**Kick-off: robotic lawn mower without a boundary wire**

Owners of small and middle-sized gardens want a mower that works unattended, but many won't dig in a wire. We need one for the middle of the market. Cost matters, but not ahead of safety. Plan for 60,000 a year.

**Work**
- Mow up to 600 m² within a day, recharging itself as needed.
- Cut at least 200 mm wide. The owner sets the height by hand, at least from 35 to 55 mm, in steps of 10 mm or finer.
- Climb 40% slopes.
- Run 75 minutes on a charge from an 18 V supply, at an average of 58 W.

**Size**
- At most 480 mm wide, 730 mm long and 470 mm high, everything included.
- At most 15 kg. One person must be able to carry it with one hand.

**Surroundings**
- It stays outdoors all season, at 5 to 40 °C, in sun and rain, and gets hosed down: IP56.
- It should pause in rain.

**Safety**
- IEC 60335-2-107 applies.
- It must see and avoid toys and pets, notice a touch from ahead or from either side, and stop its blades when lifted.
- Anyone must be able to stop it at once by hand.

**What it must work with**
- Our charging station, which supplies 21 V at 3 A. Its two sprung contacts close on the machine from left and right, 236 mm above the ground. They need conducting faces 263 mm apart where they first touch and 284 mm apart 100 mm further back. The machine's left is plus.
- Our ultra-wideband garden beacons.

**Service**
- Blades and battery are changed with a screwdriver, without taking the top off.

Processes and suppliers are open.

The designer's answer:

**What the lawn asks for**

I start with area. At 0.5 m/s and 220 mm of cut, 75 minutes cover 0.5 × 0.22 × 4,500 = 495 m², or about 370 m² if a quarter of each pass overlaps. Two charges then do 600 m² in a day. The energy is 58 W × 1.25 h = 72.5 Wh. Ten 18650 cells of 2 Ah would hold 72 Wh, just too little and with no reserve. I take cells of 2.5 Ah: five pairs in series give 18 V × 5 Ah = 90 Wh at 700 g, for about 20 minutes more on the station.

The slope sizes the drive. I plan for 13.4 kg, or 131 N. On 40% the weight pulls back with 49 N, and I allow 12 N for rolling in grass. That is 61 N on two wheels of 110 mm radius, or 3.4 N m each. A 25 W brushless motor with a 70:1 planetary gearbox gives 4.2 N m rated and 8 N m peak. At peak the two wheels could push with 145 N, more than the mower weighs, so they slip before a motor stalls.

**Two driven wheels, two casters**

Four driven wheels would grip better. Each gearmotor weighs 850 g, though, so two more bring the mower to 15.1 kg, over the limit. I drive the two rear wheels, steer by their difference in speed, and carry the nose on two free casters. The drive wheels are 220 mm across, with two staggered rows of 20 lugs.

Each drive shaft is 12 mm thick and runs in two 6901 bearings behind a lip seal. The seal runs on a ground stainless sleeve, so the shaft's flat never touches the lip. At 8 N m the hub's flat, 7.9 mm wide and engaged over 16.5 mm, sees about 90 N/mm² at its edge. That is easy for sintered stainless steel.

A caster's wheel sits up to 42 mm, in plan, from the leg of its bent rod. With half the mower on one caster, the leg's top is loaded with 66 N × 42 mm = 2.8 N m. An 8 mm rod sees 55 N/mm², or 165 in a threefold knock. A 6 mm rod would see 390, and 304 stainless yields at about 205.

**A blade that gives way**

A rigid steel bar 220 × 40 × 2 mm at 2,800 rpm holds about 24 J, and a stone or a foot meets all of it. I use three loose blades on a disc instead. Each weighs 2.5 g, holds about 1 J and swings back when it hits something. The spin pulls on its pivot with 0.0025 kg × (293 rad/s)² × 0.092 m = 20 N, which an M4 shoulder screw in a brass insert carries easily. The disc is PA6-GF30, and a 60 W motor drives it directly.

The blade circle stays 107 mm inside the bumper's flanks and 204 mm behind its nose. The price is an uncut strip along walls. A guard round the disc reaches 5 mm below the blades at the sides. It is open ahead and behind, so that standing grass can enter.

**Setting the height**

I could raise the whole body on its wheels, but then the knob lifts 131 N. Lifting only the cutting unit takes 11 N. A cam climbs 30 mm in 300° at 28.3 mm radius, a slope of 11.4°. With friction of 0.2 the knob needs 11 N × 0.42 × 28 mm = 0.13 N m; for the whole mower it would be 1.5 N m. The slope is about as steep as friction can hold, so a sprung ball locks the cam every 5 mm.

The motor's cup slides on two 8 mm rods. The cam lifts it 50 mm off centre, and the bushes' centres are 30 mm apart. At friction 0.15 the drag is 2 × 0.15 × 50 / 30, half the lifting force, so the cup doesn't jam. It does double the cam's push to 22 N, and the knob's torque to 0.26 N m. One rod floats sideways in slots, so the pair can't bind. A rubber boot closes the gap to the body. Gravity alone brings the unit down, and the boot takes about 3 of its 11 N at the bottom.

**Keeping water out**

Sealing the outer shell would mean sealing the lid, the stop button, the wings and the dome. I let those get wet and put the electronics in an inner box: a tub of PP-GF30 and a cover of PC-ABS, both 3.5 mm thick, with a sponge ring between them. Fourteen lugs close it. The ring pushes back with about 0.5 N/mm, and the most loaded lug serves 168 mm of it, so it takes 84 N. Leads leave through four sealed sockets, and the cameras' two flat cables through a silicone plug. A vent membrane lets the box breathe. The two stop sensors lie outside it and are bought potted, and the display board lies under a gasketed panel of its own below the lid.

The vision processor needs cooling inside a closed box. I budget 7 W, and a finned aluminium casting under the nose carries it out through the floor.

**Finding its way, and noticing contact**

Beacons give position but don't see a toy. I add a panoramic camera under a dome on top and a fisheye with a time-of-flight sensor in the nose. The beacon antenna stands at the rear, up to 422 mm. It hides a sliver of the panoramic view, about 2°.

For touch I could float the whole shell, but then the head, its cables and the charging contacts would float too. A separate U-shaped bumper on five rubber posts moves alone: 15 mm back, 8 mm to each side. Magnets on it face Hall switches inside the sealed floor, which let go after about 4.3 mm. At full speed the remaining 10.7 mm last only 21 ms, so the cameras must slow the mower first.

When the nose is lifted, the casters drop 12 mm and take magnets away from two more switches. The red stop button, 74 × 43 mm, works the same way. Its yoke has a long stem in the head's floor, so a press at one end can't cock it.

**Making 60,000 a year**

The volume pays for steel moulds, so nearly every large piece is injection moulded. Outer skins are ASA for sunlight; the bumper is tougher PC-ABS; the tub, rims and guard are PP-GF30. Walls are about 3 mm, bosses are cored, and faces are drafted. Tyres are TPE moulded over their rims. Charging strips and blades are stamped, the caster rods bent from bar, and flat gaskets cut from foam sheet. Motors, gearboxes, cameras, bearings, lip seals, battery and sockets are bought.

The shell is about 630 mm long. From one gate at its nose that would be a long flow for a 3 mm wall, so the production tool gets several hot-runner drops.

**Assembly and service**

Everything builds up on the tub: height cam, heat sink and vision board, drives, casters, main board, cutting unit. The cover closes it. Shell, head and top follow, each plugged in from outside, then skirt, bumper, battery, guard, disc and wheels. Loops in the leads let the cover be lifted 130 mm. The battery comes out below, through a hatch with six screws. Its bay opens into the sealed room by the lead's slot, so the hatch gasket must be seated properly each time.

**Check against the brief**

The three changes marked "before release" below aren't in the model yet: it has a bumper that ends ahead of the drive wheels, no sensing of a touch above it, and no lift switches at those wheels.

- Size: met as drawn, about 434 × 655 × 422 mm of 480 × 730 × 470. The bumper's play adds 8 mm on each side and 5 in length.
- Mass: met as drawn, 13.4 of 15 kg; the changes may add at most 1.6.
- One-hand carrying: an opening 112 mm wide in the rear skirt, with a finger well behind its bar. Strength at 131 N to be tested.
- Run time: met on paper, since 90 Wh at 58 W last 93 minutes, 18 more than asked. The blade motor alone gives 59 W at rated torque, so 58 W holds only in light grass. To be tested.
- 600 m² a day: two charges on paper; to be tested.
- Cut: met, 220 mm wide, 30 to 60 mm high in steps of 5.
- 40% slope: torque met, 3.4 of 4.2 N m; grip on wet grass to be tested. Even all the weight on the drive wheels would need friction of 0.4, so I must first calculate their share.
- IP56: to be tested, above all at the battery hatch, whose ends have no screws and can bow; each may need one of its own.
- 5 to 40 °C: charging is allowed from 0 to 45 °C. In 40 °C air that leaves the cells 5 K, so the sealed room's warming in the sun needs a sum. The heat sink should run about 22 K over the air; to be tested.
- Sun: the ASA skins suit it. The PC-ABS bumper, the PP rims and comb, the TPE tyres and the polycarbonate dome and windows need UV-stabilised grades, which aren't specified yet.
- Rain pause: two electrodes on the rear deck; to be tested.
- Station: widths met. Stainless strips spread from 263 to 284 mm, left plus. Height not shown: their edges, 1.5 mm high, end at 236.4 mm, so a nose 0.5 mm low can miss a thin contact at 236. We must ask how tall the contacts are; the strips may need taller faces.
- Beacons: antenna and radio module fitted; range to be tested.
- Toys and pets: two cameras and a time-of-flight sensor are fitted; to be tested.
- Touch from ahead and the sides: missed at the drive wheels and above the bumper, the rest to be tested. The bumper ends 109 mm ahead of the drive axle, so a touch at the drive wheels or from behind isn't sensed. Nor is one over its top, 118 mm up, as from a low bench. Before release, that needs a sensor or a check of motor current, and the bumper's flanks must run on outside the drive wheels to the tail; how they clear the wheels within 480 mm, and what they weigh, has to be worked out.
- Stopping by hand: the button on top cuts the motors' supply; to be tested.
- Lifting: missed at the tail. Lifting by the rear grip leaves the casters loaded, so only the inertial unit notices. Before release, the drive wheels need lift switches too, which stop the blades when the tail is raised; how the drive units can drop and stay sealed has to be worked out. Blade stopping time and the whole of IEC 60335-2-107 are to be tested.
- Blades and battery by screwdriver: met, with three blade screws and six hatch screws, all reached from below.
- Cost: not costed.

design.py (build123d, millimetres) builds the pieces and their assembly, and ends with product, the parts list, where each made piece names the folder of its shop programs. Its other words: bodies: what moves as one, the first standing still; joins: how the copies of a body hold; joints: a tree, each at 0 in the pose drawn; stops: copies that meet at the end of a range; couples: gears, screws, belts and cables; followers: pushed along until they touch; rolls: how it runs on the floor; springs: their two ends; cables: drawn only; order: each copy with the way it comes from, and how far; show: about six seconds of the product at work; along: threaded on before the wire is fixed; yearly: how many are made in a year; spec: the ratings, loads, sizes and flows of such a product; drives: what moves each axis; tools: tool points with their payload. Part 1 of 4:

FILE: design.py
import functools
import math
from itertools import pairwise

from build123d import *

# Wire-free robotic lawn mower. The origin lies on the floor under the middle of the drive axle; the nose points to -y.

# ---------------------------------------------------------------- sizes
WALL, BODY_WALL, RIB = 3, 3.5, 1.8  # covers, the sealed body and the bumper, ribs
DRAFT, FINE_DRAFT = 1.2, 0.6  # walls; ribs, bosses and core pins
SEAM, PRESS = 0.5, 0.04  # between covers; how much a moulded seat's radius is under what is pressed into it
INSERT_HOLE, INSERT_BOSS = 5.6, 10.6  # for M4 heat-set inserts, 6.3 over the knurl
AXLE_Z, WHEEL_D = 110, 220
DECK_Z = 178  # top of the sealed cover

# The shell, station by station from nose to tail: the opening for the head, the crease, the edge, the lip, and how far the skin bulges at a third and two thirds from opening to crease
SHELL = [
    ((0, -391, 186), (0, -439, 131), (0, -442, 125), (0, -442.5, 121), 4, 4),
    ((40, -391, 186), (49, -439, 131), (50, -442, 125), (50, -442.5, 121), 4, 4),
    ((75, -390, 186), (98, -438, 131), (100, -441, 125), (100, -441.5, 121), 4, 4),
    ((98, -389, 186), (133, -435, 131), (135, -438, 125), (135, -438.5, 121), 4, 4),
    ((116, -386, 187), (156, -428, 131), (158, -430, 125), (158.5, -430.5, 121), 4, 4),
    ((126, -366, 189), (167.5, -401, 131), (170, -402, 125), (170.5, -402, 121), 4, 4),
    ((135, -340, 192), (179.5, -365, 131), (182, -366, 125), (182.5, -366, 121), 4, 4),
    ((145, -308, 196), (189.5, -329, 131), (192, -330, 125), (192.5, -330, 121), 4, 4),
    ((145, -280, 199), (189.5, -290, 131), (192, -290, 125), (192.5, -290, 121), 4, 4),
    ((143, -250, 202), (188.5, -247, 131), (191, -247, 125), (191.5, -247, 121), 4, 4),
    ((141, -222, 205), (188, -206, 131), (190, -204, 125), (190.5, -204, 121), 4, 4),
    ((140, -196, 208), (187.5, -172, 131), (190, -168, 125), (190.5, -167, 121), 4, 3),
    ((139, -176, 210), (188.5, -152, 131), (192, -147, 125), (194, -146, 121), 3.5, 1.5),
    ((138, -160, 212), (191, -142, 132), (200.5, -136, 125), (205.5, -130, 120), 3, -1),
    ((137, -145, 214), (190, -138, 146), (200.5, -133, 141), (204.5, -123.5, 136), 2, -3),
    ((136, -124, 216), (188.5, -127, 172), (200, -123, 169), (204, -114, 164), -2, -5),
    ((135, -94, 220), (187, -99, 210), (199, -97, 208), (203, -90, 201), -6, -4),
    ((134, -54, 225), (186, -53, 240), (198.5, -53, 238), (202.5, -49, 229), -3, 0),
    ((134, -5, 231), (186, 0, 248), (198, 0, 247), (202, 0, 238), 0, 2),
    ((132, 22, 235), (184, 46, 242), (198.5, 51, 238), (202.5, 48, 229), 1, 2),
    ((122, 44, 238), (176, 83, 236), (199, 89, 214), (203, 83, 207), 1, 2),
    ((114, 57, 240), (166, 104, 234), (200, 108, 191), (203.5, 101, 185), 1.5, 2),
    ((109, 64, 241), (157, 118, 233), (200.5, 118, 173), (204, 114, 167), 2, 2),
    ((103, 72, 242), (146, 131, 235), (186, 124, 179), (186.5, 124.5, 176), 2, 2),
    ((94, 83, 243.5), (125, 149, 239), (152, 144, 196), (152.5, 144.5, 193), 2, 2),
    ((78, 91, 245), (90, 167, 243), (106, 170, 211), (106, 170.5, 208), 1.5, 1.5),
    ((42, 93, 246.5), (45, 176, 245), (54, 186.5, 219), (54, 187, 215), 1, 1),
    ((0, 93, 247), (0, 178, 246), (0, 191.5, 221), (0, 192, 217), 1, 1),
]
TRIM_DEEP = 2.5  # the rebate in which the trim ring lies
# The black liner under the shell: where it begins between opening and crease, as (y, share); its gap, its hem, and the feet of its screw bosses
LINER = [(-391, 0.3), (-320, 0.29), (-220, 0.14), (-150, 0.12), (-90, 0.14), (20, 0.14), (93, 0.08)]
LINER_GAP, LINER_HEM_Z, LINER_SCREWS = 0.6, 119.5, [(95, -421, 137), (176, -238, 132), (152, -55, 216), (150, 45, 224), (48, 140, 232)]
LINER_GATE_Y = -436.2  # the face of a pad for its gate
# The head: its outline at the foot, and how far its front leans out for each mm of height
HEAD = [(104, -372, 17), (126.5, -305, 80), (122, 22, 50), (89, 82, 30)]
HEAD_FOOT_Z, HEAD_LEAN = 200, 0.22
HEAD_FLOOR_Z = DECK_Z + WALL
# The trim ring rises from the shell to the head: (y, width, rise)
TRIM = [(-391, 19, 13.5), (-366, 17, 12), (-300, 18, 9), (-150, 14, 6), (0, 11, 4), (50, 10, 2), (93, 10, 0)]
# The crown of frame, panel and lid: (y, height on the centre line, radius across)
CROWN = [(-400, 254, 900), (-385, 263, 420), (-300, 262, 480), (-130, 259, 520), (100, 252.5, 1000)]
LID_HALF, LID_R, PANEL_Y, LID_Y, RECESS_END = 67, 18, -355, (-250, 42), 56
LID_WALL = 2.5
# The bumper: its outline at the lower edge and at the top
BUMPER = [(175, -464, 66), (217, -326, 130)]
BUMPER_TOP = [(160, -441, 50), (194, -328, 130)]
BUMPER_Z, BUMPER_CREASE_Z, BUMPER_TOP_Z, BUMPER_NOSE_Z = 51, 90, 118.5, 57
BUMPER_END, BUMPER_STEP = -109, -130
# The rear skirt, from the wheel arch to the tail: seam, waist, its handle, bulge, its handle, lower edge
SKIRT = [
    ((203.5, 111, 168), (203.5, 116, 158), (204, 127, 133), (204, 125.5, 106), (203.5, 125, 89), (202, 119.5, 72)),
    ((200.5, 118, 168.5), (200.5, 124, 160), (201, 135, 134), (201, 133.5, 106), (200.5, 132, 89), (199, 126, 72)),
    ((186.5, 124.5, 175), (184, 126, 162), (186, 138, 134), (186, 138, 107), (185, 137, 89), (183, 132, 72)),
    ((152.5, 144.5, 192), (147, 136, 168), (153, 150, 138), (155, 154, 108), (153, 152, 89), (151, 147, 72)),
    ((106, 170.5, 207), (100, 154, 173), (106, 169, 140), (108, 174, 109), (106, 170, 90), (104, 164, 72)),
    ((54, 187, 214), (51, 165, 175), (54, 181, 141), (54, 187, 110), (53, 182, 90), (52, 176, 72)),
    ((0, 192, 216), (0, 168, 176), (0, 184, 142), (0, 190, 110), (0, 185, 90), (0, 179, 72)),
]
GRIP = (56, 168, 198, 143)  # the carrying grip in the skirt: half width, bottom, top, depth to y
FINGER_WELL, FINGER_WELL_Z, GRIP_RIBS = (48, 145, 166), 213, (12, 36)  # the fingers curl up into it, behind the grip's bar: half width, front and back; its top; the bar's ribs
GRIP_SCREWS, GRIP_WALL = [(34, 173.4)], 2.6  # x and z; they carry the robot when it hangs by the grip
SKIRT_TOP_SCREW, SKIRT_LOW_SCREW = (150, 120, 185), (118, 149, 72)  # heads
SKIRT_LIP, TAIL_LIP, SKIRT_RIBS = [(98, 157), (110, 152), (111, 144), (140, 143)], (23, 169), [(168, 131), (186, 124)]  # the lips' inner edges, at the screws and at the tail; the ribs' x and front
BUMPER_FLANGE = 14
BUMPER_BACK, BUMPER_FORE, BUMPER_SIDE, BUMPER_YAW = 15, 5, 8, 1.7  # how far it floats on its rubber posts
CUP_FLARE = [7, 1, 0.4, 1]  # each post's cup opens toward its top, so that the post can lean: ahead, left, behind, right
MOUNTS = [(0, -398), (151, -257), (151, -156)]  # rubber posts
ARMS = [((-26, -433), (26, -433)), ((186, -289), (186, -224)), ((186, -183), (186, -143))]  # where each arm leaves the bumper
MOUNT_R, POST_D, POST_H = 14.5, 15, 25
ARM_RIBS = (169, 9.5)  # two more ribs in each forward arm: the x of their knees, and how far they lie from its middle
BUMP_MAGNETS, BUMP_LEAD = [(125, -238), (125, -156)], 2  # each sensor lies so far ahead and outboard of its magnet, so the side that is hit lets go first
COMB_HALF, COMB_Z, COMB_TOP_Z, COMB_BACK, COMB_PITCH = 118, 72, 88, -436, 23.6
COMB_SCREWS, COMB_LIP = [(35, -449), (106, -449)], (95, -431)

# Head and top
HEAD_SCREWS = [(96, -343), (104, -200), (104, -70), (72, 60)]
HEAD_PORT = (76, -322, 16)  # half width, front and back of the opening in the head's floor
GUTTERS, GUTTER_HALF, DRAINS = (-50, 0), 126, [(58, -10), (45, -72)]  # rain that gets under the lid or into the head runs off over the sealed cover
FRAME_SCREWS = [(50, -338), (47, 49)]
RECESS_Z, RECESS_HALF = 234, 65.5  # the floor under the lid
WINDOW_HALF, WINDOW_Z, WINDOW_THICK = 45.5, (199, 252), 1.5
LENS_Z, LENSES = 226.5, [(-17, 13), (8, 9), (22, 5)]  # fisheye, time-of-flight receiver and emitter: x, diameter
VENT_X, VENT_Z, VENT_PITCH, VENT_ROWS, VENT_D = 56, 238.5, 5.5, 6, 1.5
VENT_FIRST, VENT_STEP, VENT_GROWTH = 11, 2.8, 1.3  # holes in the top row, their pitch, and how much longer each row is
WING_Z, WING_NOTCH = 235.7, ((-366, 250), (-360, 229), (-251.5, 229), (-250, 250))
WING_PLATE = [(109, -357, 0.8), (131.5, -356, 3), (142, -254.5, 2), (125, -254, 0.8), (125, -266, 1), (102, -266, 3), (102, -333, 3), (116.5, -333, 1)]
WING_SCREWS, STRIP_THICK = [(108, -324), (108, -275)], 1.5
STRIP_TERMINAL = (108, -299.5)  # screw, spring washer and nut clamp the charging lead's tag on the strip, metal to metal
DOME_AT, DOME_RING_D, DOME_D, DOME_RING_Z, DOME_TOP_Z = (0, -323), 54, 45, (258, 264, 271), 281
LID_WINDOW = (40.5, -217, -173, 6)
HINGE_AT, HINGE_X, HINGE_PIN, LID_OPEN = (-234, 251), 52, 4, 93
LID_RIB_X, LID_RIB = 63.65, [(-249.3, 260), (-249, 250), (-241, 240), (-200, 240), (22, 246), (22.3, 260)]  # a rib under each edge, as (y, z)
CATCH_AT, CATCH_Z, CATCH_GAP = (52, 14), 246, 0.3  # two pairs of magnets keep the lid shut with about 10 N
HOOKS = [(60, -318), (60, -272)]  # of the camera panel
STOP_AT, STOP_SIZE, STOP_Z, STOP_TRAVEL = (0, 30), (74, 43), 262.5, 5
STOP_POSTS, STOP_SPRINGS, STOP_MAGNETS, STOP_GUIDE_Z, YOKE_Z = 25, 10, 9, 253, 217.2
STEM_D, STEM_Z, STEM_GUIDE_Z = 8, 188, 196  # the yoke's stem runs in the head's floor, 60 under the upper guides, so a press at the button's end can't cock it
KEY_PANEL, KEY_Z, DRY_ROOM, DISPLAY_PORT = (62, -221, -34), 250, (62, -221, -104), ((0, -118), 14)  # the display board lies in the dry room
PANEL_GAP, PANEL_GASKET = 2.5, 4  # under the key panel's walls; the sponge in it is thick, so that it stays squeezed where the floor bows between the screws
KEYS, KEY_SCREWS, DISPLAY_SCREWS = [(x, -148) for x in (-36, -12, 12, 36)], [(54, -211), (54, -114), (54, -44)], [(42, -211), (42, -133)]
DISPLAY_AT, DISPLAY_BOARD_Z = (0, -194), 238.5
SPEAKER_AT, SPEAKER_D = (-70, -366, 221), 28
ANTENNA_AT, ANTENNA_D, ANTENNA_TOP, COLLAR_Z, COLLAR_D, NUT_D, NUT_Z = (101, 112), 14, 422, (239, 274), (45, 39), 22, (245, 278)
COLLAR_SLOT_TURN, COLLAR_PEG_R = 25, 8
RAIN_AT, RAIN_Z = [(-99, 106), (-99, 118)], 240.5

# The sealed body
TUB = [(14, -408, 17), (26, -397, 10), (126, -397, 24), (162, -322, 30), (162, -238, 17), (151, -226, 10), (151, -186, 10), (162, -174, 17), (162, -140, 17), (119.5, -103, 20), (119.5, 131, 14)]
FLOOR_Z, WEDGE_Z, WELL_Z, RAIL_Z, RIM_Z = 124, 115, 86, 76, 146
WEDGE = [(104, -372, 8), (180, -372, 0), (180, -300, 0), (124, -280, 8), (115, -250, 8), (70, -250, 8), (70, -296, 20)]
RAIL, BULGE_R = (97, -36, 52), 30
SHELF = [(121, 133, 0), (108, 153, 4), (56, 171, 60)]  # behind the tub, inside the skirt
BULKHEADS, SADDLE_X = [(-222, 149), (-44, 118)], 46  # y and half width
FLANGE, SEAL_HIGH = 6, 2
COVER_Z, COVER_LEAN = RIM_Z + SEAL_HIGH, 13
# The lugs that close the seal: each screw's place, and the way in which its lug points
COVER_LUGS = [(60, -407, -90), (161, -201, 0), (148.5, -373, -25.6), (129.5, -62, 0), (129.5, 58, 0), (123, 134.5, 45), (50, 141, 90)]
COVER_SCREWS = [(x, y) for x, y, _ in COVER_LUGS]
LUG, LUG_GUSSET = [(-13, -15, 0), (5.3, -5.5, 4), (5.3, 5.5, 4), (-13, 15, 0)], (5.8, 9)  # a lug's plan about its screw; how far to each side its gussets stand, and their height
# The brackets under the first two lugs stop the bumper: half width, and how far each reaches past its screw
BRACKETS = [(14, COVER_LUGS[0][1] - BUMPER_TOP[0][1] - BUMPER_FLANGE - BUMPER_BACK), (10, BUMPER_TOP[1][0] - BUMPER_FLANGE - BUMPER_SIDE - COVER_LUGS[1][0])]
WELLS, WELL_TOP = (104.5, 70), 138
HUMP, HUMP_Z = (67, -198, -32), 217  # over the height adjuster
# The cameras' flat cables pass the cover in a seal: its place and diameter, and the y of each cable in it
FLAT_PORT, FLAT_LEADS = ((0, -285), 16), {"front camera": -2, "panoramic camera": 2}
# All other leads end on both sides of the cover at sealed sockets: place, thread, pitch, spanner size, and the way in which the plug's lead points
PORTS = {"head": ((40, -285), 12, 1, 17, 90), "top": ((0, 2), 12, 1, 17, 180), "rain": ((-60, 112), 8, 1, 12, 0), "aerial": ((84, 112), 6, 0.75, 9, 180)}
PORT_FLANGE, PORT_THREAD, PORT_NUT = 3, 10, 3
FLAT_LEAD = 8  # the width of a camera's flat cable
HATCH, HATCH_SCREWS, BAY, BAY_TOP = (91, 30, 118), [(x, y) for x in (0, 79.5) for y in (27, 121)], (83, 38, 110), 133
BATTERY_LEAD, BATTERY_END, BATTERY_PLUG = (70, 103), 53, (74, 112)  # the pack ends short of the bay, where a hand reaches its plug
SERVICE_AT, SERVICE_TURN, SERVICE_PITCH = (-95, -287), 21, 24
SINK = [(38, -378, 1.5), (39, -384, 2.5), (56.5, -384, 6), (56.5, -298, 1.5), (66.5, -298, 3), (66.5, -279, 4), (56.5, -270, 4), (56.5, -232, 4)]  # the plate widens round its large screws
SINK_PORT, SINK_Z, SINK_FIN_Z, SINK_FINS = (44, -366, -270), 123, 102, 8
SINK_SCREWS, SINK_SMALL_SCREWS = [(50, -377), (60, -284)], [(58, -351)]
SINK_RIB_Y, SINK_RIB_HIGH = -266, (7.5, 13)  # ribs inside the tub, ahead of the port and behind it, keep the floor flat on the sink's gasket
FLOOR_BOSS = (63.5, -329)  # beside the heat sink, with three ribs
SINK_MARKS = [(40, -374), (13.4, -358), (26.8, -322), (57, -293), (26.8, -268), (0, -268)]  # the ejectors' marks on the plate
FIN_PITCH, FIN_PADS = 13.4, [(fin, y) for fin in (1.5, 2.5) for y in (-330, -284)]  # round pads on the fins, for the die's ejectors: which fin from the middle, and y
VISION_AT, VISION_SIZE, VISION_Z, VISION_SCREWS = (0, -318), (100, 92), 132, [(36, -357), (36, -279)]
MAIN_AT, MAIN_EDGES, MAIN_Z, MAIN_SCREWS = (0, 50), (92, -42, 50), 144, [(0, 46), (76, 46), (76, 86)]
UWB_AT, UWB_Z = (45, 112), 166
# A Hall switch is sure to be on over 17 mT and off under 6. At rest and at the end of its travel it sees: caster 24 and 4, stop button 29 and 4; the bumper's see 33, and 6 after 4.3 mm
HALL_REACH, HALL_PEG, HALL_THICK, HALL_HIGH = 16, 7, 1, 8  # from a Hall board's screw to its sensor and to its peg; the board; its boss
BUMP_MAGNET_Z = FLOOR_Z + HALL_HIGH  # the top of the magnets, which stand in pockets under their sensors
BOARD = 1.6
# Sockets on the boards, in plan
MAIN_SOCKETS = {"battery": (52, 84), "charge": (28, 92), "uwb": (10, 94), "top": (-14, 94), "rain": (-40, 94), "vision": (10, 14),
                "left drive": (54, 16.5), "right drive": (-61, 16.5), "blade": (-16, 16.5), "left drive sensors": (73, 14), "right drive sensors": (-77, 14), "blade sensors": (-32, 14),
                "lift left": (86, 72), "front left": (86, 59), "rear left": (86, 32), "lift right": (-86, 72), "front right": (-86, 59), "rear right": (-86, 32)}
VISION_SOCKETS = {"main": (0, -278), "front camera": (-14, -352), "panoramic camera": (14, -352), "speaker": (-43, -330)}
DISPLAY_SOCKETS = {"main": (0, -135.5), "display": (0, -170)}
HALL_SOCKET = -9

# Drive units and wheels: heights along the axle, from the centre line
COLLAR_X, COLLAR_R, SPIGOT_R, DRIVE_SCREWS = 130, 29.5, 25, [(y, z) for y in (-27, 27) for z in (-22, 22)]
GEAR_D, GEAR_X, MOTOR_X, GEAR_RATIO, GEAR_SCREW_R, AXLE_D = 42, 82, 32, 70, 18, 12
BEARING_X, SEAL_X, NOSE_X = (132, 153), 159, 166
BEARING_FLOAT = 0.5  # the inboard bearing alone locates the shaft; the outboard one stops on the spacer, so far short of the housing's shoulder
# The axle screw clamps hub, seal sleeve, both bearings' inner rings and the spacer between them against the shaft's collar
AXLE_SLEEVE_D, AXLE_SLEEVE_BORE, AXLE_SLEEVE_CHAMFER = 15, 12.03, 0.4
HUB_X, WEB_X, HUB_R, HUB_SCREW_R = 167, 180, 20, 15
TYRE_X, TYRE_R, RIM_R, CAP_R, CAP_X, LUGS = (155, 198), 101, 96, 88, 205, 20
SNAP_R, SNAP_WIDE, SNAP_BARB = 86, 10, 0.7  # the cap's four hooks

# Casters: about the swivel axis
CASTER_AT, TRAIL, CASTER_OFFSET, CASTER_D, CASTER_WIDE = (132, -337), 18.5, 5, 92, 48
ROD_D, ROD_BEND, ROD_LEG, ROD_BRIDGE_Z, ROD_TOP = 8, 10, 33, 100, 149
CASTER_BEARING, CASTER_DROP, TOWER_Z, SLEEVE_EAR, SLEEVE_TURN = 15, 12, 155, 15, 40

# The cutting unit, at its highest
DISC_AT, DISC_R, CUT_Z, CUT_TRAVEL, CUT_D = (0, -150), 94, 60, 30, 220
BLADE, BLADE_R, BLADE_THICK, DISC_SCREW_R, DISC_Z = (36.5, 18), 83, 0.6, 13.5, 70
GUARD, GUARD_Z, GUARD_LOW_Z = [(115, -259, 0), (122, -236, 30), (122, -128, 70), (74, -30, 0)], 83, 55
GUARD_BORE, GUARD_RING_D, GUARD_SPRUE_TURN = 53.4, 68.6, 45  # a dimple in the cup clears the sprue's scar on the guard
CUP_R, CUP_Z, CUP_TOP, MOTOR_Z, BLADE_MOTOR, MOTOR_SCREW_R, GUARD_SCREW_R = 38, 85, 191, 95, (52, 58), 19, 30.5
RODS, GUIDE_LONG, RING_SCREW_R = 52, 85, 66.5
CAM_AT, CAM_Z, RAMP_R, RAMP_TOP, KNOB_TURN, DETENT_R, KNOB_R = (0, -72), 147, 28.3, 183, 300, 16, 26
DETENT_HOLE, CAM_SEAL_Z = 4.6, HUMP_Z - 6.5

# ---------------------------------------------------------------- features that many pieces share
def slope(height, angle=DRAFT):
    """How far a drafted wall leans over that height."""
    return abs(height) * math.tan(math.radians(angle))


def polar(radius, angle, centre=(0, 0)):
    return centre[0] + radius * math.cos(math.radians(angle)), centre[1] + radius * math.sin(math.radians(angle))


def pairs(places):
    """Each place and its mirror image across the centre line."""
    return [(side * p[0], *p[1:]) for p in places for side in ((1, -1) if p[0] else (1,))]


def both(half):
    """A whole outline from its left half, which runs from nose to tail."""
    return [*half, *[(-p[0], *p[1:]) for p in reversed(half) if p[0]]]


def middle(size, radius=0):
    """An oblong about the centre line, from its half width, front and back."""
    return oblong(-size[0], size[0], size[1], size[2], radius)


def oblong(x0, x1, y0, y1, radius=0):
    return [(x0, y0, radius), (x1, y0, radius), (x1, y1, radius), (x0, y1, radius)]


def centred(at, wide, long, radius=0, turn=0):
    c, s = math.cos(math.radians(turn)), math.sin(math.radians(turn))
    return [(at[0] + x * c - y * s, at[1] + x * s + y * c, r) for x, y, r in oblong(-wide / 2, wide / 2, -long / 2, long / 2, radius)]


def outline(corners, z, grow=0):
    """A closed wire through anticlockwise corners (x, y, radius), with its sides moved out by grow: one size, or one for each side."""
    count, edges, runs = len(corners), [], []
    grow = list(grow) if isinstance(grow, (list, tuple)) else [grow] * count
    ways = [(Vector(*corners[(k + 1) % count][:2]) - Vector(*corners[k][:2])).normalized() for k in range(count)]
    for k, (x, y, radius) in enumerate(corners):
        a, b = ways[k - 1], ways[k]
        sine = a.cross(b).Z
        corner = Vector(x, y, z) + (a * grow[k] - b * grow[k - 1]) / sine
        if not radius:
            runs.append((corner, None, corner))
            continue
        radius, half = max(radius + math.copysign(1, sine) * min(grow[k], grow[k - 1], key=abs), 0.3), math.acos(a.dot(b)) / 2
        leg = radius * math.tan(half)
        runs.append((corner - a * leg, corner + (b - a).normalized() * radius * (1 / math.cos(half) - 1), corner + b * leg))
    for (start, crest, end), following in zip(runs, runs[1:] + runs[:1]):
        if crest is not None:
            edges.append(Edge.make_three_point_arc(start, crest, end))
        edges.append(Edge.make_line(end, following[0]))
    return Wire(edges)


def sewn(faces):
    solid = Solid(Shell(faces))
    return solid if solid.volume > 0 else Solid(solid.wrapped.Reversed())


def ruled(wires):
    """A straight-sided loft, in which each flat side is a true plane."""
    faces = []
    for face in Solid.make_loft(wires, ruled=True).faces():
        if face.geom_type == GeomType.BSPLINE:
            a, b, c, d = (face.position_at(u, v) for u, v in ((0, 0), (1, 0), (1, 1), (0, 1)))
            normal = (c - a).cross(d - b).normalized()
            if max(abs((p - a).dot(normal)) for p in (b, face.position_at(0.5, 0), face.position_at(0.5, 1), face.position_at(0, 0.5))) < 1e-7:
                face = Face(Wire.make_polygon([a, b, c, d]))
        faces.append(face)
    return sewn(faces)


def block(corners, *levels):
    """A solid through an outline at several levels (z, grow)."""
    return ruled([outline(corners, z, grow) for z, grow in levels])


def prism(corners, root, tip, grow=0, angle=DRAFT):
    """An outline raised from root to tip, narrowing by the draft."""
    if not angle:
        return Solid.extrude(Face(outline(corners, min(root, tip), grow)), (0, 0, abs(tip - root)))
    return block(corners, (root, grow), (tip, grow - slope(tip - root, angle)))


def turned(profile, at=(0, 0)):
    """A profile of (radius, z) revolved about an upright axis."""
    return Solid.revolve(Face(Wire.make_polygon([(r, 0, z) for r, z in profile])), 360, Axis.Z).moved(Pos(*at[:2]))


def post(at, root, tip, d, angle=FINE_DRAFT):
    """A boss or a core pin: d across at its tip, widening toward its root."""
    return turned([(0, root), (d / 2 + slope(tip - root, angle), root), (d / 2, tip), (0, tip)], at)


def bore(at, z0, z1, d):
    return post(at, z0, z1, d, 0)


def pilot(at, mouth, depth, d):
    """The cored hole for a thread-forming screw, with a lead-in; depth is negative downward."""
    way = math.copysign(1, depth)
    return turned([(0, mouth - way), (d / 2 + 0.5, mouth - way), (d / 2 + 0.5, mouth), (d / 2, mouth + way * 0.6), (d / 2 - slope(depth, FINE_DRAFT), mouth + depth), (0, mouth + depth)], at)


def rib(a, b, root, tip, thick=RIB):
    """A drafted rib from a to b in plan; tip is one height, or one for each end."""
    tips, ends = tip if isinstance(tip, tuple) else (tip, tip), []
    along = (Vector(*b[:2]) - Vector(*a[:2])).normalized()
    across = Vector(-along.Y, along.X)
    for p, z, way in zip((a, b), tips, (1, -1)):
        foot, lean = Vector(p[0], p[1], root), slope(z - root, FINE_DRAFT)
        top = Vector(p[0], p[1], z) + along * way * lean
        ends.append(Wire.make_polygon([foot - across * thick / 2, foot + across * thick / 2, top + across * (thick / 2 - lean), top - across * (thick / 2 - lean)]))
    return ruled(ends)


def blind_boss(at, mouth, depth, screw):
    """A closed boss and its pilot hole; the screw comes in at the mouth."""
    way = math.copysign(1, depth)
    return post(at, mouth + way * 0.5, mouth + depth + way * 2.2, 2 * screw), pilot(at, mouth, depth, 0.8 * screw)


def pillar(at, root, tip, screw, depth=11):
    """A tall boss and its two cores: a pilot hole in the tip, and a pin from behind the root that stops short of it."""
    way = math.copysign(1, root - tip)
    return post(at, root - way * 0.5, tip, 2 * screw + 0.4), [pilot(at, tip, way * depth, 0.8 * screw), post(at, root + way, tip + way * (depth + 2), screw + 0.3)]


def across(corners, x0, x1):
    """An outline of (y, z, radius) drawn out along x."""
    return prism(corners, x0, x1, angle=0).moved(Plane.YZ.location)


def toward_nose(shape):
    """A feature drawn upright, as (x, z, -y), laid down to point at the nose."""
    return shape.moved(Plane.XZ.location)


def slab(x0, x1, y0, y1, z0, z1):
    return Solid.make_box(x1 - x0, y1 - y0, z1 - z0, Plane((x0, y0, z0)))


def mirrored(shapes):
    """The features of the left side and their twins on the right."""
    return [twin for shape in shapes for twin in (shape, shape.mirror(Plane.YZ))]


def rail(half):
    """Control points all round the body, from those of its left half."""
    return [Vector(p) for p in both([tuple(p) for p in half])]


def spans(points, closed):
    """A smooth cubic curve under its control points, as Bezier spans."""
    points = [points[-1], *points, *points[:2]] if closed else [points[0] * 2 - points[1], *points, points[-1] * 2 - points[-2]]
    return [[(a + b * 4 + c) / 6, (b * 2 + c) / 3, (b + c * 2) / 3, (b + c * 4 + d) / 6] for a, b, c, d in zip(points, points[1:], points[2:], points[3:])]


def surface(rails, closed=True):
    """The faces from the first rail to the last; rails between them pull the surface like a Bezier curve's handles."""
    return [Face.make_bezier_surface(list(net)) for net in zip(*(spans(r, closed) for r in rails))]


def along_rail(points, k, closed=True):
    count = len(points)
    return (points[(k + 1) % count] - points[k - 1] if closed else points[min(k + 1, count - 1)] - points[max(k - 1, 0)]).normalized()


def moved_out(points, out, up=0, z=None, closed=True):
    """A rail moved outward in plan, and up or to one height."""
    ways = [along_rail(points, k, closed) for k in range(len(points))]
    moved = [p + Vector(w.Y, -w.X).normalized() * out + Vector(0, 0, up) for p, w in zip(points, ways)]
    return moved if z is None else [Vector(p.X, p.Y, z) for p in moved]


def inside(rails, wall, closed=True):
    """The rails of the inner face of a wall whose outer face runs through these, from the top down."""
    inner = []
    for j, points in enumerate(rails):
        row = []
        for k, p in enumerate(points):
            normals = [(rails[i + 1][k] - rails[i][k]).cross(along_rail(points, k, closed)).normalized() for i in (j - 1, j) if 0 <= i < len(rails) - 1]
            mean = (normals[0] + normals[-1]).normalized()
            row.append(mean * wall / max(mean.dot(normals[0]), 0.8))
        eased = [(row[k - 1] + step * 2 + row[(k + 1) % len(row)]) / 4 for k, step in enumerate(row)] if closed else row
        inner.append([p - step for p, step in zip(points, eased)])
    return inner


def between(table, at, column):
    """A column of a table, read between its rows."""
    a, b = next((pair for pair in pairwise(table) if at <= pair[1][0]), table[-2:])
    return a[column] + (b[column] - a[column]) * (at - a[0]) / (b[0] - a[0])


# ---------------------------------------------------------------- shell, trim ring and rear skirt
@functools.cache
def shell_rails():
    """The rails of the shell's outer face (opening, two handles, crease, edge, lip) and of its inner face."""
    opening, crease, edge, lip = (rail([row[k] for row in SHELL]) for k in range(4))
    halfway, handles = [(a + b) / 2 for a, b in zip(opening, crease)], []
    for third in (1, 2):
        bulges = [row[3 + third] for row in SHELL + SHELL[-2:0:-1]]
        handles.append([a + (b - a) * third / 3 + (b - a).cross(along_rail(halfway, k)).normalized() * bulges[k] for k, (a, b) in enumerate(zip(opening, crease))])
    outer = [opening, *handles, crease, edge, lip]
    inner = inside(outer, WALL)
    inner[0] = [p + (b - a).normalized() * 4.5 for p, a, b in zip(inner[0], *outer[:2])]
    inner[5] = moved_out(lip, 0.4 - WALL)
    inner[4] = [Vector(p.X, p.Y, max(p.Z, q.Z + 1.5)) for p, q in zip(inner[4], lip)]
    return outer, inner


def drafted_down(points, z):
    return [Vector(p.X + (q.X - p.X) * slope(p.Z - z), p.Y + (q.Y - p.Y) * slope(p.Z - z), z) for p, q in zip(points, moved_out(points, -1))]


def overhead(foot, rails, deep):
    """The plane that lies so deep under the face of these rails, straight above a point."""
    at, normal = next(hit for face in surface(rails) for hit in face.find_intersection_points(Axis(foot, (0, 0, 1))))
    normal *= math.copysign(1, normal.Z)
    return Plane(at - Vector(0, 0, deep / normal.Z), z_dir=normal)


def reaching(foot, roof, d):
    """A boss, d across at its foot, that rises to a sloping roof."""
    return post(foot, roof.origin.Z + 2 * d, foot[2], d).split(roof, Keep.BOTTOM)


def rain_outline():
    return centred((RAIN_AT[0][0], (RAIN_AT[0][1] + RAIN_AT[1][1]) / 2), 11, 23, 5)


@functools.cache
def make_shell():
    outer, inner = shell_rails()
    rebate, ledge, knee = moved_out(outer[0], -0.05, -TRIM_DEEP), moved_out(outer[0], -3.5, -TRIM_DEEP), moved_out(outer[0], -0.7, -6.5)
    floor, base = drafted_down(ledge, HEAD_FLOOR_Z), drafted_down(knee, DECK_Z)  # the well that holds the head
    profile = [[floor, ledge], [ledge, rebate], [rebate, outer[0]], outer[:4], outer[3:5], outer[4:], [outer[5], inner[5]], inner[4:], inner[3:5], inner[:4], [inner[0], knee], [knee, base]]
    flats = [Face(Wire([Edge.make_bezier(*span) for span in spans(points, True)])) for points in (floor, base)]
    rain, hanger = rain_outline(), SKIRT_TOP_SCREW[2] + WALL
    seats = [post(ANTENNA_AT, 255, COLLAR_Z[0] - 2.6, COLLAR_D[0] + 4.4), prism(rain, 255, RAIN_Z - 2.6, 2.4), *mirrored([post(SKIRT_TOP_SCREW, 255, hanger, 8.6)])]
    halfway = inside(outer, WALL / 2)
    midway = Shell(surface(halfway[:4]) + surface(halfway[3:5]))
    roofs = [overhead(at, outer[:4], WALL / 2) for at in LINER_SCREWS]
    with BuildPart() as shell:
        add(sewn([face for rails in profile for face in surface(rails)] + flats), clean=False)
        add(mirrored([reaching(at, roof, 6) for at, roof in zip(LINER_SCREWS, roofs)]), clean=False)
        add([min(seat.split(midway, Keep.ALL), key=lambda piece: piece.center().Z) for seat in seats], clean=False)
        add([post(ANTENNA_AT, COLLAR_Z[0] + 10, COLLAR_Z[0], COLLAR_D[0] + 0.6), block(rain, (RAIN_Z, 0), (RAIN_Z + 8, 0.5)),
             prism(middle(HEAD_PORT, 16), DECK_Z - 1, HEAD_FLOOR_Z + 1, 2, 0), *[prism(centred((0, y), 2 * GUTTER_HALF, 6, 2), DECK_Z - 1, HEAD_FLOOR_Z + 1, angle=0) for y in GUTTERS],
             prism(centred((0, STOP_AT[1] - 6), 8, 20, 3), DECK_Z - 1, HEAD_FLOOR_Z + 1, angle=0), bore(ANTENNA_AT, 230, 245, 6.4),
             *mirrored([pilot(at, at[2], roof.origin.Z - at[2] - 1.7 / roof.z_dir.Z, 2.35) for at, roof in zip(LINER_SCREWS, roofs)]), *[bore(at, DECK_Z - 1, HEAD_FLOOR_Z + 1, 4.4) for at in pairs(HEAD_SCREWS)], *[bore(at, 230, 245, 3.3) for at in [polar(COLLAR_PEG_R, COLLAR_SLOT_TURN, ANTENNA_AT), *RAIN_AT]],
             *[turned([(0, hanger - 1), (2.6, hanger - 1), (2.4, hanger + 15), (1.58, hanger + 16), (1.33, hanger + 41), (0, hanger + 41)], at) for at in pairs([SKIRT_TOP_SCREW])]],
            mode=Mode.SUBTRACT, clean=False)
    return shell.part


@functools.cache
def liner_rails():
    """The rails of the liner's upper and lower face."""
    skin, rows = shell_rails()[0], []
    for a, b, c, d, edge, _ in zip(*skin):
        t = between(LINER, a.Y, 1)
        ab, bc, cd = a + (b - a) * t, b + (c - b) * t, c + (d - c) * t
        abc, bcd = ab + (bc - ab) * t, bc + (cd - bc) * t
        rows.append((abc + (bcd - abc) * t, bcd, cd, d, edge))
    faces = [inside(list(zip(*rows)), depth + LINER_GAP)[:4] for depth in (WALL, WALL + BODY_WALL)]
    faces[1][0] = [p + (p - q).normalized() * 2.2 for p, q in zip(*faces[1][:2])]
    for rails in faces:
        rails[3] = [Vector(p.X, p.Y, LINER_HEM_Z) if q.Z < 132 else p for p, q in zip(rails[3], skin[3])]
    return faces


@functools.cache
def make_shell_liner():
    upper, lower = liner_rails()
    cups = [reaching((x, y, z - 2.5), overhead((x, y, z), upper, 1.7), 11.6) for x, y, z in LINER_SCREWS]
    with BuildPart() as liner:
        add(sewn([face for rails in (upper, [upper[3], lower[3]], lower, [lower[0], upper[0]]) for face in surface(rails)]), clean=False)
        add([*mirrored(cups), prism(oblong(-7, 7, LINER_GATE_Y, LINER_GATE_Y + 2.6), LINER_HEM_Z + 0.1, LINER_HEM_Z + 2.6)], clean=False)
        add([*[post(at, at[2] + 35, at[2], 7) for at in pairs(LINER_SCREWS)], *[bore(at, at[2] - 3, at[2] + 1, 3.3) for at in pairs(LINER_SCREWS)], *[post(at, 250, 200, 10.6) for at in pairs([SKIRT_TOP_SCREW])],
             post(ANTENNA_AT, 255, 210, COLLAR_D[0] + 7), prism(rain_outline(), 255, 210, 4), *[post(at, 175, 135, 17) for at in pairs([COVER_SCREWS[2]])],
             *at_lugs([prism(oblong(2, BRACKETS[1][1] + 2, -BRACKETS[1][0] - 2, BRACKETS[1][0] + 2, 2), 175, 135, angle=FINE_DRAFT)], COVER_LUGS[1:2])], mode=Mode.SUBTRACT, clean=False)
    return liner.part


def trim_rails():
    foot = moved_out(shell_rails()[0][0], -SEAM)
    rise = [(w - p) * between(TRIM, p.Y, 1) + Vector(0, 0, between(TRIM, p.Y, 2)) for p, w in zip(foot, moved_out(foot, -1))]
    top, heel = [p + r * 1.15 for p, r in zip(foot, rise)], [p + r * 3.2 / math.hypot(r.X, r.Y) for p, r in zip(foot, rise)]
    return [foot, top, moved_out(top, 0, -2.4), moved_out(heel, 0, -2.3), moved_out(foot, -2.8, -TRIM_DEEP), moved_out(foot, 0, -TRIM_DEEP)]


@functools.cache
def make_trim_ring():
    rails = trim_rails()
    with BuildPart() as ring:
        add(sewn([face for pair in pairwise([*rails, rails[0]]) for face in surface(pair)]), clean=False)
        add(head_body(HEAD_FLOOR_Z - 5, 270, 0.3), mode=Mode.SUBTRACT, clean=False)
    return ring.part


def skirt_rails():
    outer = [[Vector(p) for p in [*(row[k] for row in SKIRT), *((-row[k][0], *row[k][1:]) for row in SKIRT[-2::-1])]] for k in range(6)]
    inner = inside(outer, WALL, False)
    for k in (0, -1):
        inner[k] = moved_out(outer[k], -WALL - 0.2, closed=False)
    return outer, inner


def skirt_solid(outer, inner):
    parts = [slice(0, 2), slice(1, 4), slice(3, 6)]
    faces = [face for rails in [*(outer[s] for s in parts), *(inner[s] for s in parts), [outer[0], inner[0]], [outer[-1], inner[-1]]] for face in surface(rails, False)]
    return sewn(faces + [Face.make_bezier_surface([[r[end] for r in side[s]] for side in (outer, inner)]) for s in parts for end in (0, -1)])


def grip_pocket(grow):
    half, low, high, deep = GRIP
    return toward_nose(block(oblong(-half, half, low, high, 6), (-200, grow + 2), (-deep + grow, grow)))


@functools.cache
def make_rear_skirt():
    outer, inner = skirt_rails()
    halfway = [[(a + b) / 2 for a, b in zip(*pair)] for pair in zip(outer, inner)]
    within = skirt_solid(halfway, [[Vector(p.X * 0.8, p.Y - 70, p.Z) for p in points] for points in halfway])
    shelf = lambda x0, x1, z, back, front: toward_nose(prism(oblong(x0, x1, z, z + WALL - 0.06), -back, -front, 0.14, 0.55))
    (top_x, top_y, top_z), (_, low_y, low_z) = SKIRT_TOP_SCREW, SKIRT_LOW_SCREW
    back = low_y + 26
    lip = shelf(90, 150, low_z + 0.3, back, 140) & prism([(SKIRT_LIP[0][0] - 1, back, 0), *[(x, y, 0) for x, y in SKIRT_LIP], (SKIRT_LIP[-1][0] + 1, back, 0)], low_z - 1, low_z + 5, angle=0)
    tabs = [shelf(top_x - 8, top_x + 8, top_z, top_y + 26, top_y - 5), lip, *[toward_nose(prism(oblong(x - 1, x + 1, low_z + 6, 128), -y - 24, -y, 0, 0.55)) for x, y in SKIRT_RIBS]]
    forks = [prism([(x - 2.3, y - 8, 0), (x + 2.3, y - 8, 0), (x + 2.1, y + 2.1, 1.9), (x - 2.1, y + 2.1, 1.9)], z - 1, z + 5, angle=0) for x, y, z in (SKIRT_TOP_SCREW, SKIRT_LOW_SCREW)]
    roof, well = GRIP[2] + GRIP_WALL, middle(FINGER_WELL, 5)
    bar = [rib((x, FINGER_WELL[2] + 1), (x, 190), roof, (FINGER_WELL_Z - 1, roof + 6)) for x in GRIP_RIBS]
    with BuildPart() as skirt:
        add(skirt_solid(outer, inner), clean=False)
        add([feature & within for feature in (grip_pocket(GRIP_WALL), shelf(-TAIL_LIP[0], TAIL_LIP[0], low_z + 0.5, TAIL_LIP[1] + 16, TAIL_LIP[1]), *mirrored(tabs + bar))], clean=False)
        add(prism(well, roof - 1, FINGER_WELL_Z, GRIP_WALL + 0.2, FINE_DRAFT), clean=False)
        add([grip_pocket(0), prism(well, FINGER_WELL_Z + 1, GRIP[2] - 2, 0.1, FINE_DRAFT), *mirrored(forks), *[toward_nose(bore(at, -GRIP[3] - 1, GRIP_WALL + 1 - GRIP[3], 4.4)) for at in pairs(GRIP_SCREWS)]],
            mode=Mode.SUBTRACT, clean=False)
    return skirt.part


# ---------------------------------------------------------------- bumper
def bumper_body(wall=0):
    """The bumper as one solid, or the room inside it."""
    low, top = (both([*half, (half[-1][0], BUMPER_END + 20, 0)]) for half in (BUMPER, BUMPER_TOP))
    if not wall:
        return ruled([outline(low, BUMPER_Z), outline(low, BUMPER_CREASE_Z, -2), outline(top, BUMPER_TOP_Z)])
    return ruled([outline(low, BUMPER_Z - 1, -wall), outline(low, BUMPER_CREASE_Z - 1.2, -2 - wall), outline(top, BUMPER_TOP_Z - WALL, 1.2 - wall)])


def comb_notch():
    return toward_nose(prism(both([(COMB_HALF + 0.7, 30, 0), (COMB_HALF, COMB_TOP_Z, 10)]), 455, 475, angle=0))


def bump_magnets():
    return pairs(BUMP_MAGNETS)


def mount_cup(at, radius, low, high):
    return block(centred(at, 2 * radius, 2 * radius, radius - 0.4), (low, 0), (high, CUP_FLARE))

@functools.cache
def make_bumper():
    top, under, seat = BUMPER_TOP_Z, BUMPER_TOP_Z - WALL, FLOOR_Z - POST_H
    plates, ribs = [], []
    for (x, y), (a, b) in zip(MOUNTS, ARMS):
        out = Vector(1, 0) if x else Vector(0, -1)
        side = Vector(-out.Y, out.X)
        near = [Vector(x, y) + side * k * (MOUNT_R - 1.3) for k in (-1, 0, 1)]
        far = [Vector(*a), (Vector(*a) + Vector(*b)) / 2, Vector(*b)]
        plates.append(prism([(p.X, p.Y, 0) for p in (near[0] - side * 1.2, far[0] - side * 1.5, far[2] + side * 1.5, near[2] + side * 1.2)], under, top, angle=0))
        near[1] += out * (MOUNT_R - 1.3)
        for p, q in zip(near, far):
            ribs += [rib(tuple(p), tuple(q + (q - p).normalized()), under + 0.5, (seat + 2, 84), 2), rib(tuple(q - out * 0.6), tuple(q + out * 34), under + 0.5, (84, 54), 2.4)]
    for (x, y), (mx, my) in zip(MOUNTS[1:], BUMP_MAGNETS):
        plates.append(prism(centred(((x + mx) / 2, (y + my) / 2), math.hypot(x - mx, y - my) + 11, 11, 5, math.degrees(math.atan2(y - my, x - mx))), under, top, angle=0))
    (x, y), (knee, apart) = MOUNTS[1], ARM_RIBS
    for way in (-1, 1):
        ribs += [rib((knee - 0.6, y + way * apart), (BUMPER[1][0], y + way * apart), under + 0.5, (100, 72), 2), rib((knee, y + way * apart), (x + 9, y + way * 17.6), under + 0.5, 101, 1.7)]
    ribs += [rib(a, b, under + 0.5, (100, 70), 2) for a, b in (((172, -398), (195, -408)), ((192, -338), (216, -343)))]
    x, y = COVER_SCREWS[1]  # a nose on each rear arm meets the tub's bracket when the bumper is pulled forward
    plates.append(prism(oblong(x - 3, x + 9, y + BRACKETS[1][0] + BUMPER_FORE, MOUNTS[2][1] - 12, 2), under, top, angle=0))
    twins = lambda shapes: [twin for s in shapes for twin in ((s, s.mirror(Plane.YZ)) if s.bounding_box().min.X > 33 else (s,))]
    within = bumper_body(1.5)
    comb_bosses = [post(at, under, COMB_Z + 2.5, 6.2) for at in pairs(COMB_SCREWS)]
    ends = [(BUMPER_END, 40, 0), (0, 40, 0), (0, 130, 0), (BUMPER_STEP - 0.8, 130, 0), (BUMPER_STEP, BUMPER_CREASE_Z - 1.5, 6), (BUMPER_END - 0.8, BUMPER_CREASE_Z - 1.5, 6)]
    with BuildPart() as bumper:
        add(bumper_body())
        add([bumper_body(BODY_WALL), prism(both([*BUMPER_TOP, (BUMPER_TOP[-1][0], 0, 0)]), under - 1, top + 1, -BUMPER_FLANGE, 0)], mode=Mode.SUBTRACT)
        add([feature & within for feature in (*twins(ribs), *comb_bosses)] + twins(plates)
            + [mount_cup(at, MOUNT_R - 0.2, seat - WALL, top) for at in pairs(MOUNTS)] + [post(at, top - 1, BUMP_MAGNET_Z, 9) for at in bump_magnets()])
        add([slab(-33, 33, -470, COMB_BACK + 1, 40, COMB_Z + 2.5), across(ends, -230, 230), across([(-470, 40, 0), (-330, 40, 0), (-330, BUMPER_Z - 0.3, 0), (-470, BUMPER_NOSE_Z + 0.5, 0)], -230, 230), comb_notch(),
             *[mount_cup(at, MOUNT_R - 2.6, seat, top + 0.5) for at in pairs(MOUNTS)], *[bore(at, seat - 5, seat + 1, 4.4) for at in pairs(MOUNTS)],
             *[bore(at, BUMP_MAGNET_Z - 3, BUMP_MAGNET_Z + 1, 6.1) for at in bump_magnets()], *[post(at, under - 1, BUMP_MAGNET_Z - 5, 4) for at in bump_magnets()],
             *[pilot(at, COMB_Z + 2.5, 26, 2.4) for at in pairs(COMB_SCREWS)]], mode=Mode.SUBTRACT)
    return bumper.part


@functools.cache
def make_comb():
    front = BUMPER[0][1]
    lean = lambda z: front + 2 * (z - BUMPER_Z) / (BUMPER_CREASE_Z - BUMPER_Z)
    plate = across([(lean(COMB_Z), COMB_Z, 0), (COMB_BACK, COMB_Z, 0), (COMB_BACK, COMB_Z + 2.5, 0), (lean(COMB_Z) + 2.8, COMB_Z + 2.5, 0), (lean(COMB_TOP_Z) + 1.65, COMB_TOP_Z, 0), (lean(COMB_TOP_Z), COMB_TOP_Z, 0)], -130, 130)
    fin = lambda x: (across([(front - 0.6, BUMPER_NOSE_Z, 2), (front + 12, BUMPER_NOSE_Z, 16), (COMB_BACK - 2, COMB_Z + 1, 0), (front + 2.5, COMB_Z + 1, 0), (front + 2.5, COMB_TOP_Z - 2, 0), (front + 0.9, COMB_TOP_Z - 2, 0), (front - 1, COMB_Z, 0)], x - 3, x + 3)
                     & block(oblong(x - 1.4, x + 1.4, -480, -420), (BUMPER_NOSE_Z - 1, -0.5), (COMB_Z, 0), (COMB_TOP_Z, -0.3)))
    with BuildPart() as comb:
        add(plate)
        add(toward_nose(prism([(-COMB_HALF, COMB_Z - 1, 0), (COMB_HALF, COMB_Z - 1, 0), (COMB_HALF - 0.3, COMB_TOP_Z, 10), (0.3 - COMB_HALF, COMB_TOP_Z, 10)], 420, 475, -0.3, 0)), mode=Mode.INTERSECT)
        add([*[fin(k * COMB_PITCH) for k in range(-4, 5)], prism(middle((COMB_LIP[0], COMB_BACK - 1.5, COMB_LIP[1])), COMB_Z, COMB_Z + 2.5, angle=0)])
        add([bore(at, COMB_Z - 1, COMB_Z + 3, 3.3) for at in pairs(COMB_SCREWS)], mode=Mode.SUBTRACT)
    return comb.part


# ---------------------------------------------------------------- head
def head_body(z0, z1, grow=0):
    sides = len(both(HEAD))
    return block(both(HEAD), *[(z, [grow + (z - HEAD_FOOT_Z) * slope(1, 0.8)] * (sides - 1) + [grow * math.hypot(1, HEAD_LEAN) + (z - HEAD_FOOT_Z) * HEAD_LEAN]) for z in (z0, z1)])


def face_y(z, depth=0):
    """The head's leaning front at that height, or a plane so far behind it."""
    return HEAD[0][1] - (z - HEAD_FOOT_Z) * HEAD_LEAN + depth * math.hypot(1, HEAD_LEAN)


def face_layer(outer, inner):
    return across([(face_y(190, outer), 190, 0), (face_y(190, inner), 190, 0), (face_y(270, inner), 270, 0), (face_y(270, outer), 270, 0)], -120, 120)


@functools.cache
def crown_face():
    reach = 145
    return Face.make_bezier_surface([[(k * reach, y, z + (-1 if k else 1) * reach**2 / (2 * radius)) for k in (-1, 0, 1)] for y, z, radius in CROWN])


def under_crown(drop):
    return Solid.extrude(crown_face().moved(Pos(0, 0, -drop)), (0, 0, -120))


def wing_notch(grow):
    return prism([(y, z, 3 if z < WING_Z else 0) for y, z in WING_NOTCH], 100, 150, grow, 0).moved(Plane.YZ.location)


def window_outline():
    return oblong(-WINDOW_HALF, WINDOW_HALF, *WINDOW_Z, 1)


CAMERA_SCREWS, CAMERA_FOOT_Z = [(30, -356)], 200


@functools.cache
def make_head():
    floor, grooves, vents = HEAD_FLOOR_Z + WALL, [], []
    for row in range(VENT_ROWS):
        z, long, count = VENT_Z - row * VENT_PITCH, (VENT_FIRST - 1) * VENT_STEP + row * VENT_GROWTH, VENT_FIRST + row // 2
        grooves.append(toward_nose(prism(oblong(VENT_X - 1.4, VENT_X + long + 1.4, z - 1.4, z + 1.4, 1.3), 365, 390, angle=0)) & face_layer(-1, 0.6))
        vents += [toward_nose(bore((VENT_X + long * k / (count - 1), z), -face_y(z, WALL + 1), -face_y(z, -1), VENT_D)) for k in range(count)]
    pillars = [*[pillar(at, HEAD_FLOOR_Z, RECESS_Z - WALL, 3.9) for at in pairs(FRAME_SCREWS)], *[pillar(at, HEAD_FLOOR_Z, WING_Z - STRIP_THICK / 2, 2.9) for at in pairs(WING_SCREWS)],
               *[pillar(at, HEAD_FLOOR_Z, CAMERA_FOOT_Z, 2.9, 9) for at in pairs(CAMERA_SCREWS)]]
    x, y, z = SPEAKER_AT
    cradle = [rib((x + side * 9, y - 2.5), (x + side * 9, y + 8), floor - 1, z - 7, 2.4) for side in (-1, 1)]
    with BuildPart() as head:
        add(head_body(HEAD_FLOOR_Z, 270) & under_crown(WALL))
        add([head_body(floor, 275, -WALL), *mirrored([wing_notch(0)])], mode=Mode.SUBTRACT)
        add([post(STOP_AT, floor - 1, STEM_GUIDE_Z, STEM_D + 5.4)] + [body for body, _ in pillars] + [piece - slab(x - 20, x + 20, y - 0.05, y + 5.05, z - math.sqrt((SPEAKER_D / 2) ** 2 - 7.9**2) - 0.02, z) for piece in cradle])
        add([prism(middle(HEAD_PORT, 16), HEAD_FLOOR_Z - 1, floor + 1, angle=0), *[core for _, cores in pillars for core in cores], pilot(STOP_AT, STEM_GUIDE_Z, HEAD_FLOOR_Z - 1 - STEM_GUIDE_Z, STEM_D + 0.65),
             *[bore(at, HEAD_FLOOR_Z - 1, floor + 1, 4.4) for at in pairs(HEAD_SCREWS)], *mirrored(grooves),
             toward_nose(prism(window_outline(), 360, 400, 0.2, 0)) & face_layer(-1, WINDOW_THICK)], mode=Mode.SUBTRACT)
        add([*mirrored(vents), toward_nose(prism(window_outline(), 360, 400, -5, 0)) & face_layer(-1, WALL + 1)], mode=Mode.SUBTRACT)
    return head.part


@functools.cache
def make_front_window():
    with BuildPart() as window:
        add(toward_nose(prism(window_outline(), 360, 400, angle=0)) & face_layer(0, WINDOW_THICK))
        add([toward_nose(prism(centred((LENSES[0][0], LENS_Z), 27, 17, 6), 360, 400, angle=0)) & face_layer(-1, 0.4),
             *[toward_nose(bore((x, LENS_Z), 360, 400, d + 0.2)) for x, d in LENSES]], mode=Mode.SUBTRACT)
    return window.part


@functools.cache
def make_front_camera():
    """The fisheye and time-of-flight unit, on its foot."""
    back = -360
    with BuildPart() as camera:
        add([slab(-24, 26, back - 8, back, CAMERA_FOOT_Z + 1, LENS_Z + 4), slab(-27, 28, back - 12, back - 4, LENS_Z - 10, LENS_Z + 10), prism(oblong(-35, 35, back - 5, back + 9, 3), CAMERA_FOOT_Z, CAMERA_FOOT_Z + 2, angle=0)])
        for x, d in LENSES:
            tip = -face_y(LENS_Z, 0.4)
            add(toward_nose(turned([(0, 370), (d / 2, 370), (d / 2, tip), (0.38 * d, tip), (0.36 * d, tip - 0.8), (0.2 * d, tip - 0.2), (0, tip)], (x, LENS_Z))))
        add([bore(at, CAMERA_FOOT_Z - 1, CAMERA_FOOT_Z + 3, 3.3) for at in pairs(CAMERA_SCREWS)], mode=Mode.SUBTRACT)
    return camera.part


STRIP_HOLE, WING_KEYS = 3.4, [(126, -325), (131, -280)]  # holes through which the wing's plastic keys the strip


@functools.cache
def make_charging_strip():
    with BuildPart() as strip:
        add(prism(WING_PLATE, -STRIP_THICK / 2, STRIP_THICK / 2, angle=0))
        with Locations(*WING_SCREWS, *WING_KEYS, STRIP_TERMINAL):
            Hole(STRIP_HOLE / 2)
    return strip.part


@functools.cache
def make_left_wing():
    plan = prism([(108, -353, 0), (128.3, -352.5, 2), (138.6, -258.5, 2), (108, -258, 0)], WING_Z - 5, WING_Z + 5, angle=0)
    taper = toward_nose(prism([(105, WING_Z - 3.6, 0), (145, WING_Z - 2.2, 0), (145, WING_Z + 2.2, 0), (105, WING_Z + 3.6, 0)], 240, 370, angle=0))
    with BuildPart() as wing:
        add(head_body(220, 270) & under_crown(WALL + 0.05) & wing_notch(-0.1))
        add(plan & taper)
        add([head_body(219, 275, -WALL), make_charging_strip().moved(Pos(0, 0, WING_Z))], mode=Mode.SUBTRACT)
    return wing.part


@functools.cache
def make_right_wing():
    with BuildPart() as wing:
        add(mirror(make_left_wing(), Plane.YZ, mode=Mode.PRIVATE))
    return wing.part


# ---------------------------------------------------------------- top frame, lid and controls
def recess_outline():
    return oblong(-LID_HALF, LID_HALF, PANEL_Y, RECESS_END, LID_R)


def stop_hall_places():
    """Under the floor, upside down, each with its sensor over a magnet of the yoke: pressing the button takes the magnets away."""
    return [Location((side * STOP_MAGNETS, STOP_AT[1] - HALL_REACH, RECESS_Z - WALL - HALL_HIGH), (180, 0, -90)) for side in (1, -1)]


def hall_seat(place):
    """The boss and the peg for a Hall board that lies there, and the boss's pilot hole."""
    root = -HALL_HIGH - 0.5
    peg = turned([(0, root), (2, root), (1.9, 0), (0.95, 0), (0.9, 1.6), (0, 1.6)], (HALL_PEG, 0))
    return [post((0, 0), root, 0, 6).moved(place), peg.moved(place)], pilot((0, 0), 0, -9.2, 2.3).moved(place)


HINGE_SCREWS, KNOB_Z = [(HINGE_X, HINGE_AT[0] + 4.5)], 245
STOP_POST_AT, STOP_SPRING_AT, STOP_MAGNET_AT = (pairs([(x, STOP_AT[1])]) for x in (STOP_POSTS, STOP_SPRINGS, STOP_MAGNETS))


@functools.cache
def make_top_frame():
    top, under, rim = 275, RECESS_Z - WALL, 251
    sides = len(both(HEAD))
    edge = [1.3] * (sides - 1) + [(rim - HEAD_FOOT_Z) * HEAD_LEAN + 1.5]
    well = lambda z, grow: block(recess_outline(), (z, grow - slope(258 - z)), (top, grow + slope(top - 258)))
    halls = [hall_seat(place) for place in stop_hall_places()]
    lip = (head_body(215, 270, -WALL - 0.25) - head_body(214, 271, -WALL - 2)) & (under_crown(1.5) - under_crown(WALL + 2.5)) & slab(-150, 150, PANEL_Y + 5, 100, 200, top)
    with BuildPart() as frame:
        add((prism(both(HEAD), 200, top, edge, 0) & under_crown(0)) - under_crown(WALL))
        add([well(under, 2.3) & under_crown(1.5), lip])
        add([prism(recess_outline(), 240, top, SEAM, 0) - under_crown(LID_WALL + 0.1), well(RECESS_Z, RECESS_HALF - LID_HALF),
             prism(middle((LID_HALF + SEAM, HINGE_AT[0] - 20, HINGE_AT[0] + 4)), top, RECESS_Z, 0, 0.52)], mode=Mode.SUBTRACT)
        add([post(CAM_AT, RECESS_Z - 1, KNOB_Z, 23.6), *[post(at, RECESS_Z - 1, tip, 6) for at in pairs(DISPLAY_SCREWS) for tip in (DISPLAY_BOARD_Z, under - 3.5)],
             *[post(at, RECESS_Z - 1, STOP_GUIDE_Z, 11.2) for at in STOP_POST_AT], *[post(at, RECESS_Z - 1, RECESS_Z + 4, 7) for at in STOP_SPRING_AT], *[feature for seat, _ in halls for feature in seat],
             *[post(at, RECESS_Z - 1, CATCH_Z, 9) for at in pairs([CATCH_AT])]])
        add([post(CAM_AT, under - 1, KNOB_Z + 1, 19), *[post(at, RECESS_Z + 5, RECESS_Z, 4) for at in STOP_SPRING_AT], *[bore(at, under - 1, RECESS_Z + 1, 5) for at in pairs(DRAINS)], *[hole for _, hole in halls],
             *[pilot(at, DISPLAY_BOARD_Z, -9, 2.3) for at in pairs(DISPLAY_SCREWS)], *[post(at, STOP_GUIDE_Z + 1, under - 1, 7.1) for at in STOP_POST_AT],
             *[bore(at, under - 1, RECESS_Z + 1, 4.4) for at in pairs(FRAME_SCREWS)], *[bore(at, under - 1, RECESS_Z + 1, 3.3) for at in pairs(KEY_SCREWS + HINGE_SCREWS)],
             *[prism(centred((x - math.copysign(0.9, x), y), 4, 11), under - 1, RECESS_Z + 1, angle=0) for x, y in pairs(HOOKS)],
             *[core for at in pairs([CATCH_AT]) for core in (bore(at, CATCH_Z - 3, CATCH_Z + 1, 6.1), post(at, under - 1, CATCH_Z - 5, 5))],
             prism(centred((0, -305), 26, 14, 4), under - 1, RECESS_Z + 1, angle=0), bore(DISPLAY_PORT[0], under - 1, RECESS_Z + 1, DISPLAY_PORT[1])], mode=Mode.SUBTRACT)
    return frame.part


def top_panel(corners):
    return (prism(corners, 240, 275, angle=0) & under_crown(0)) - under_crown(LID_WALL)


def dome_screws():
    return [polar(21, turn, DOME_AT) for turn in (90, 210, 330)]
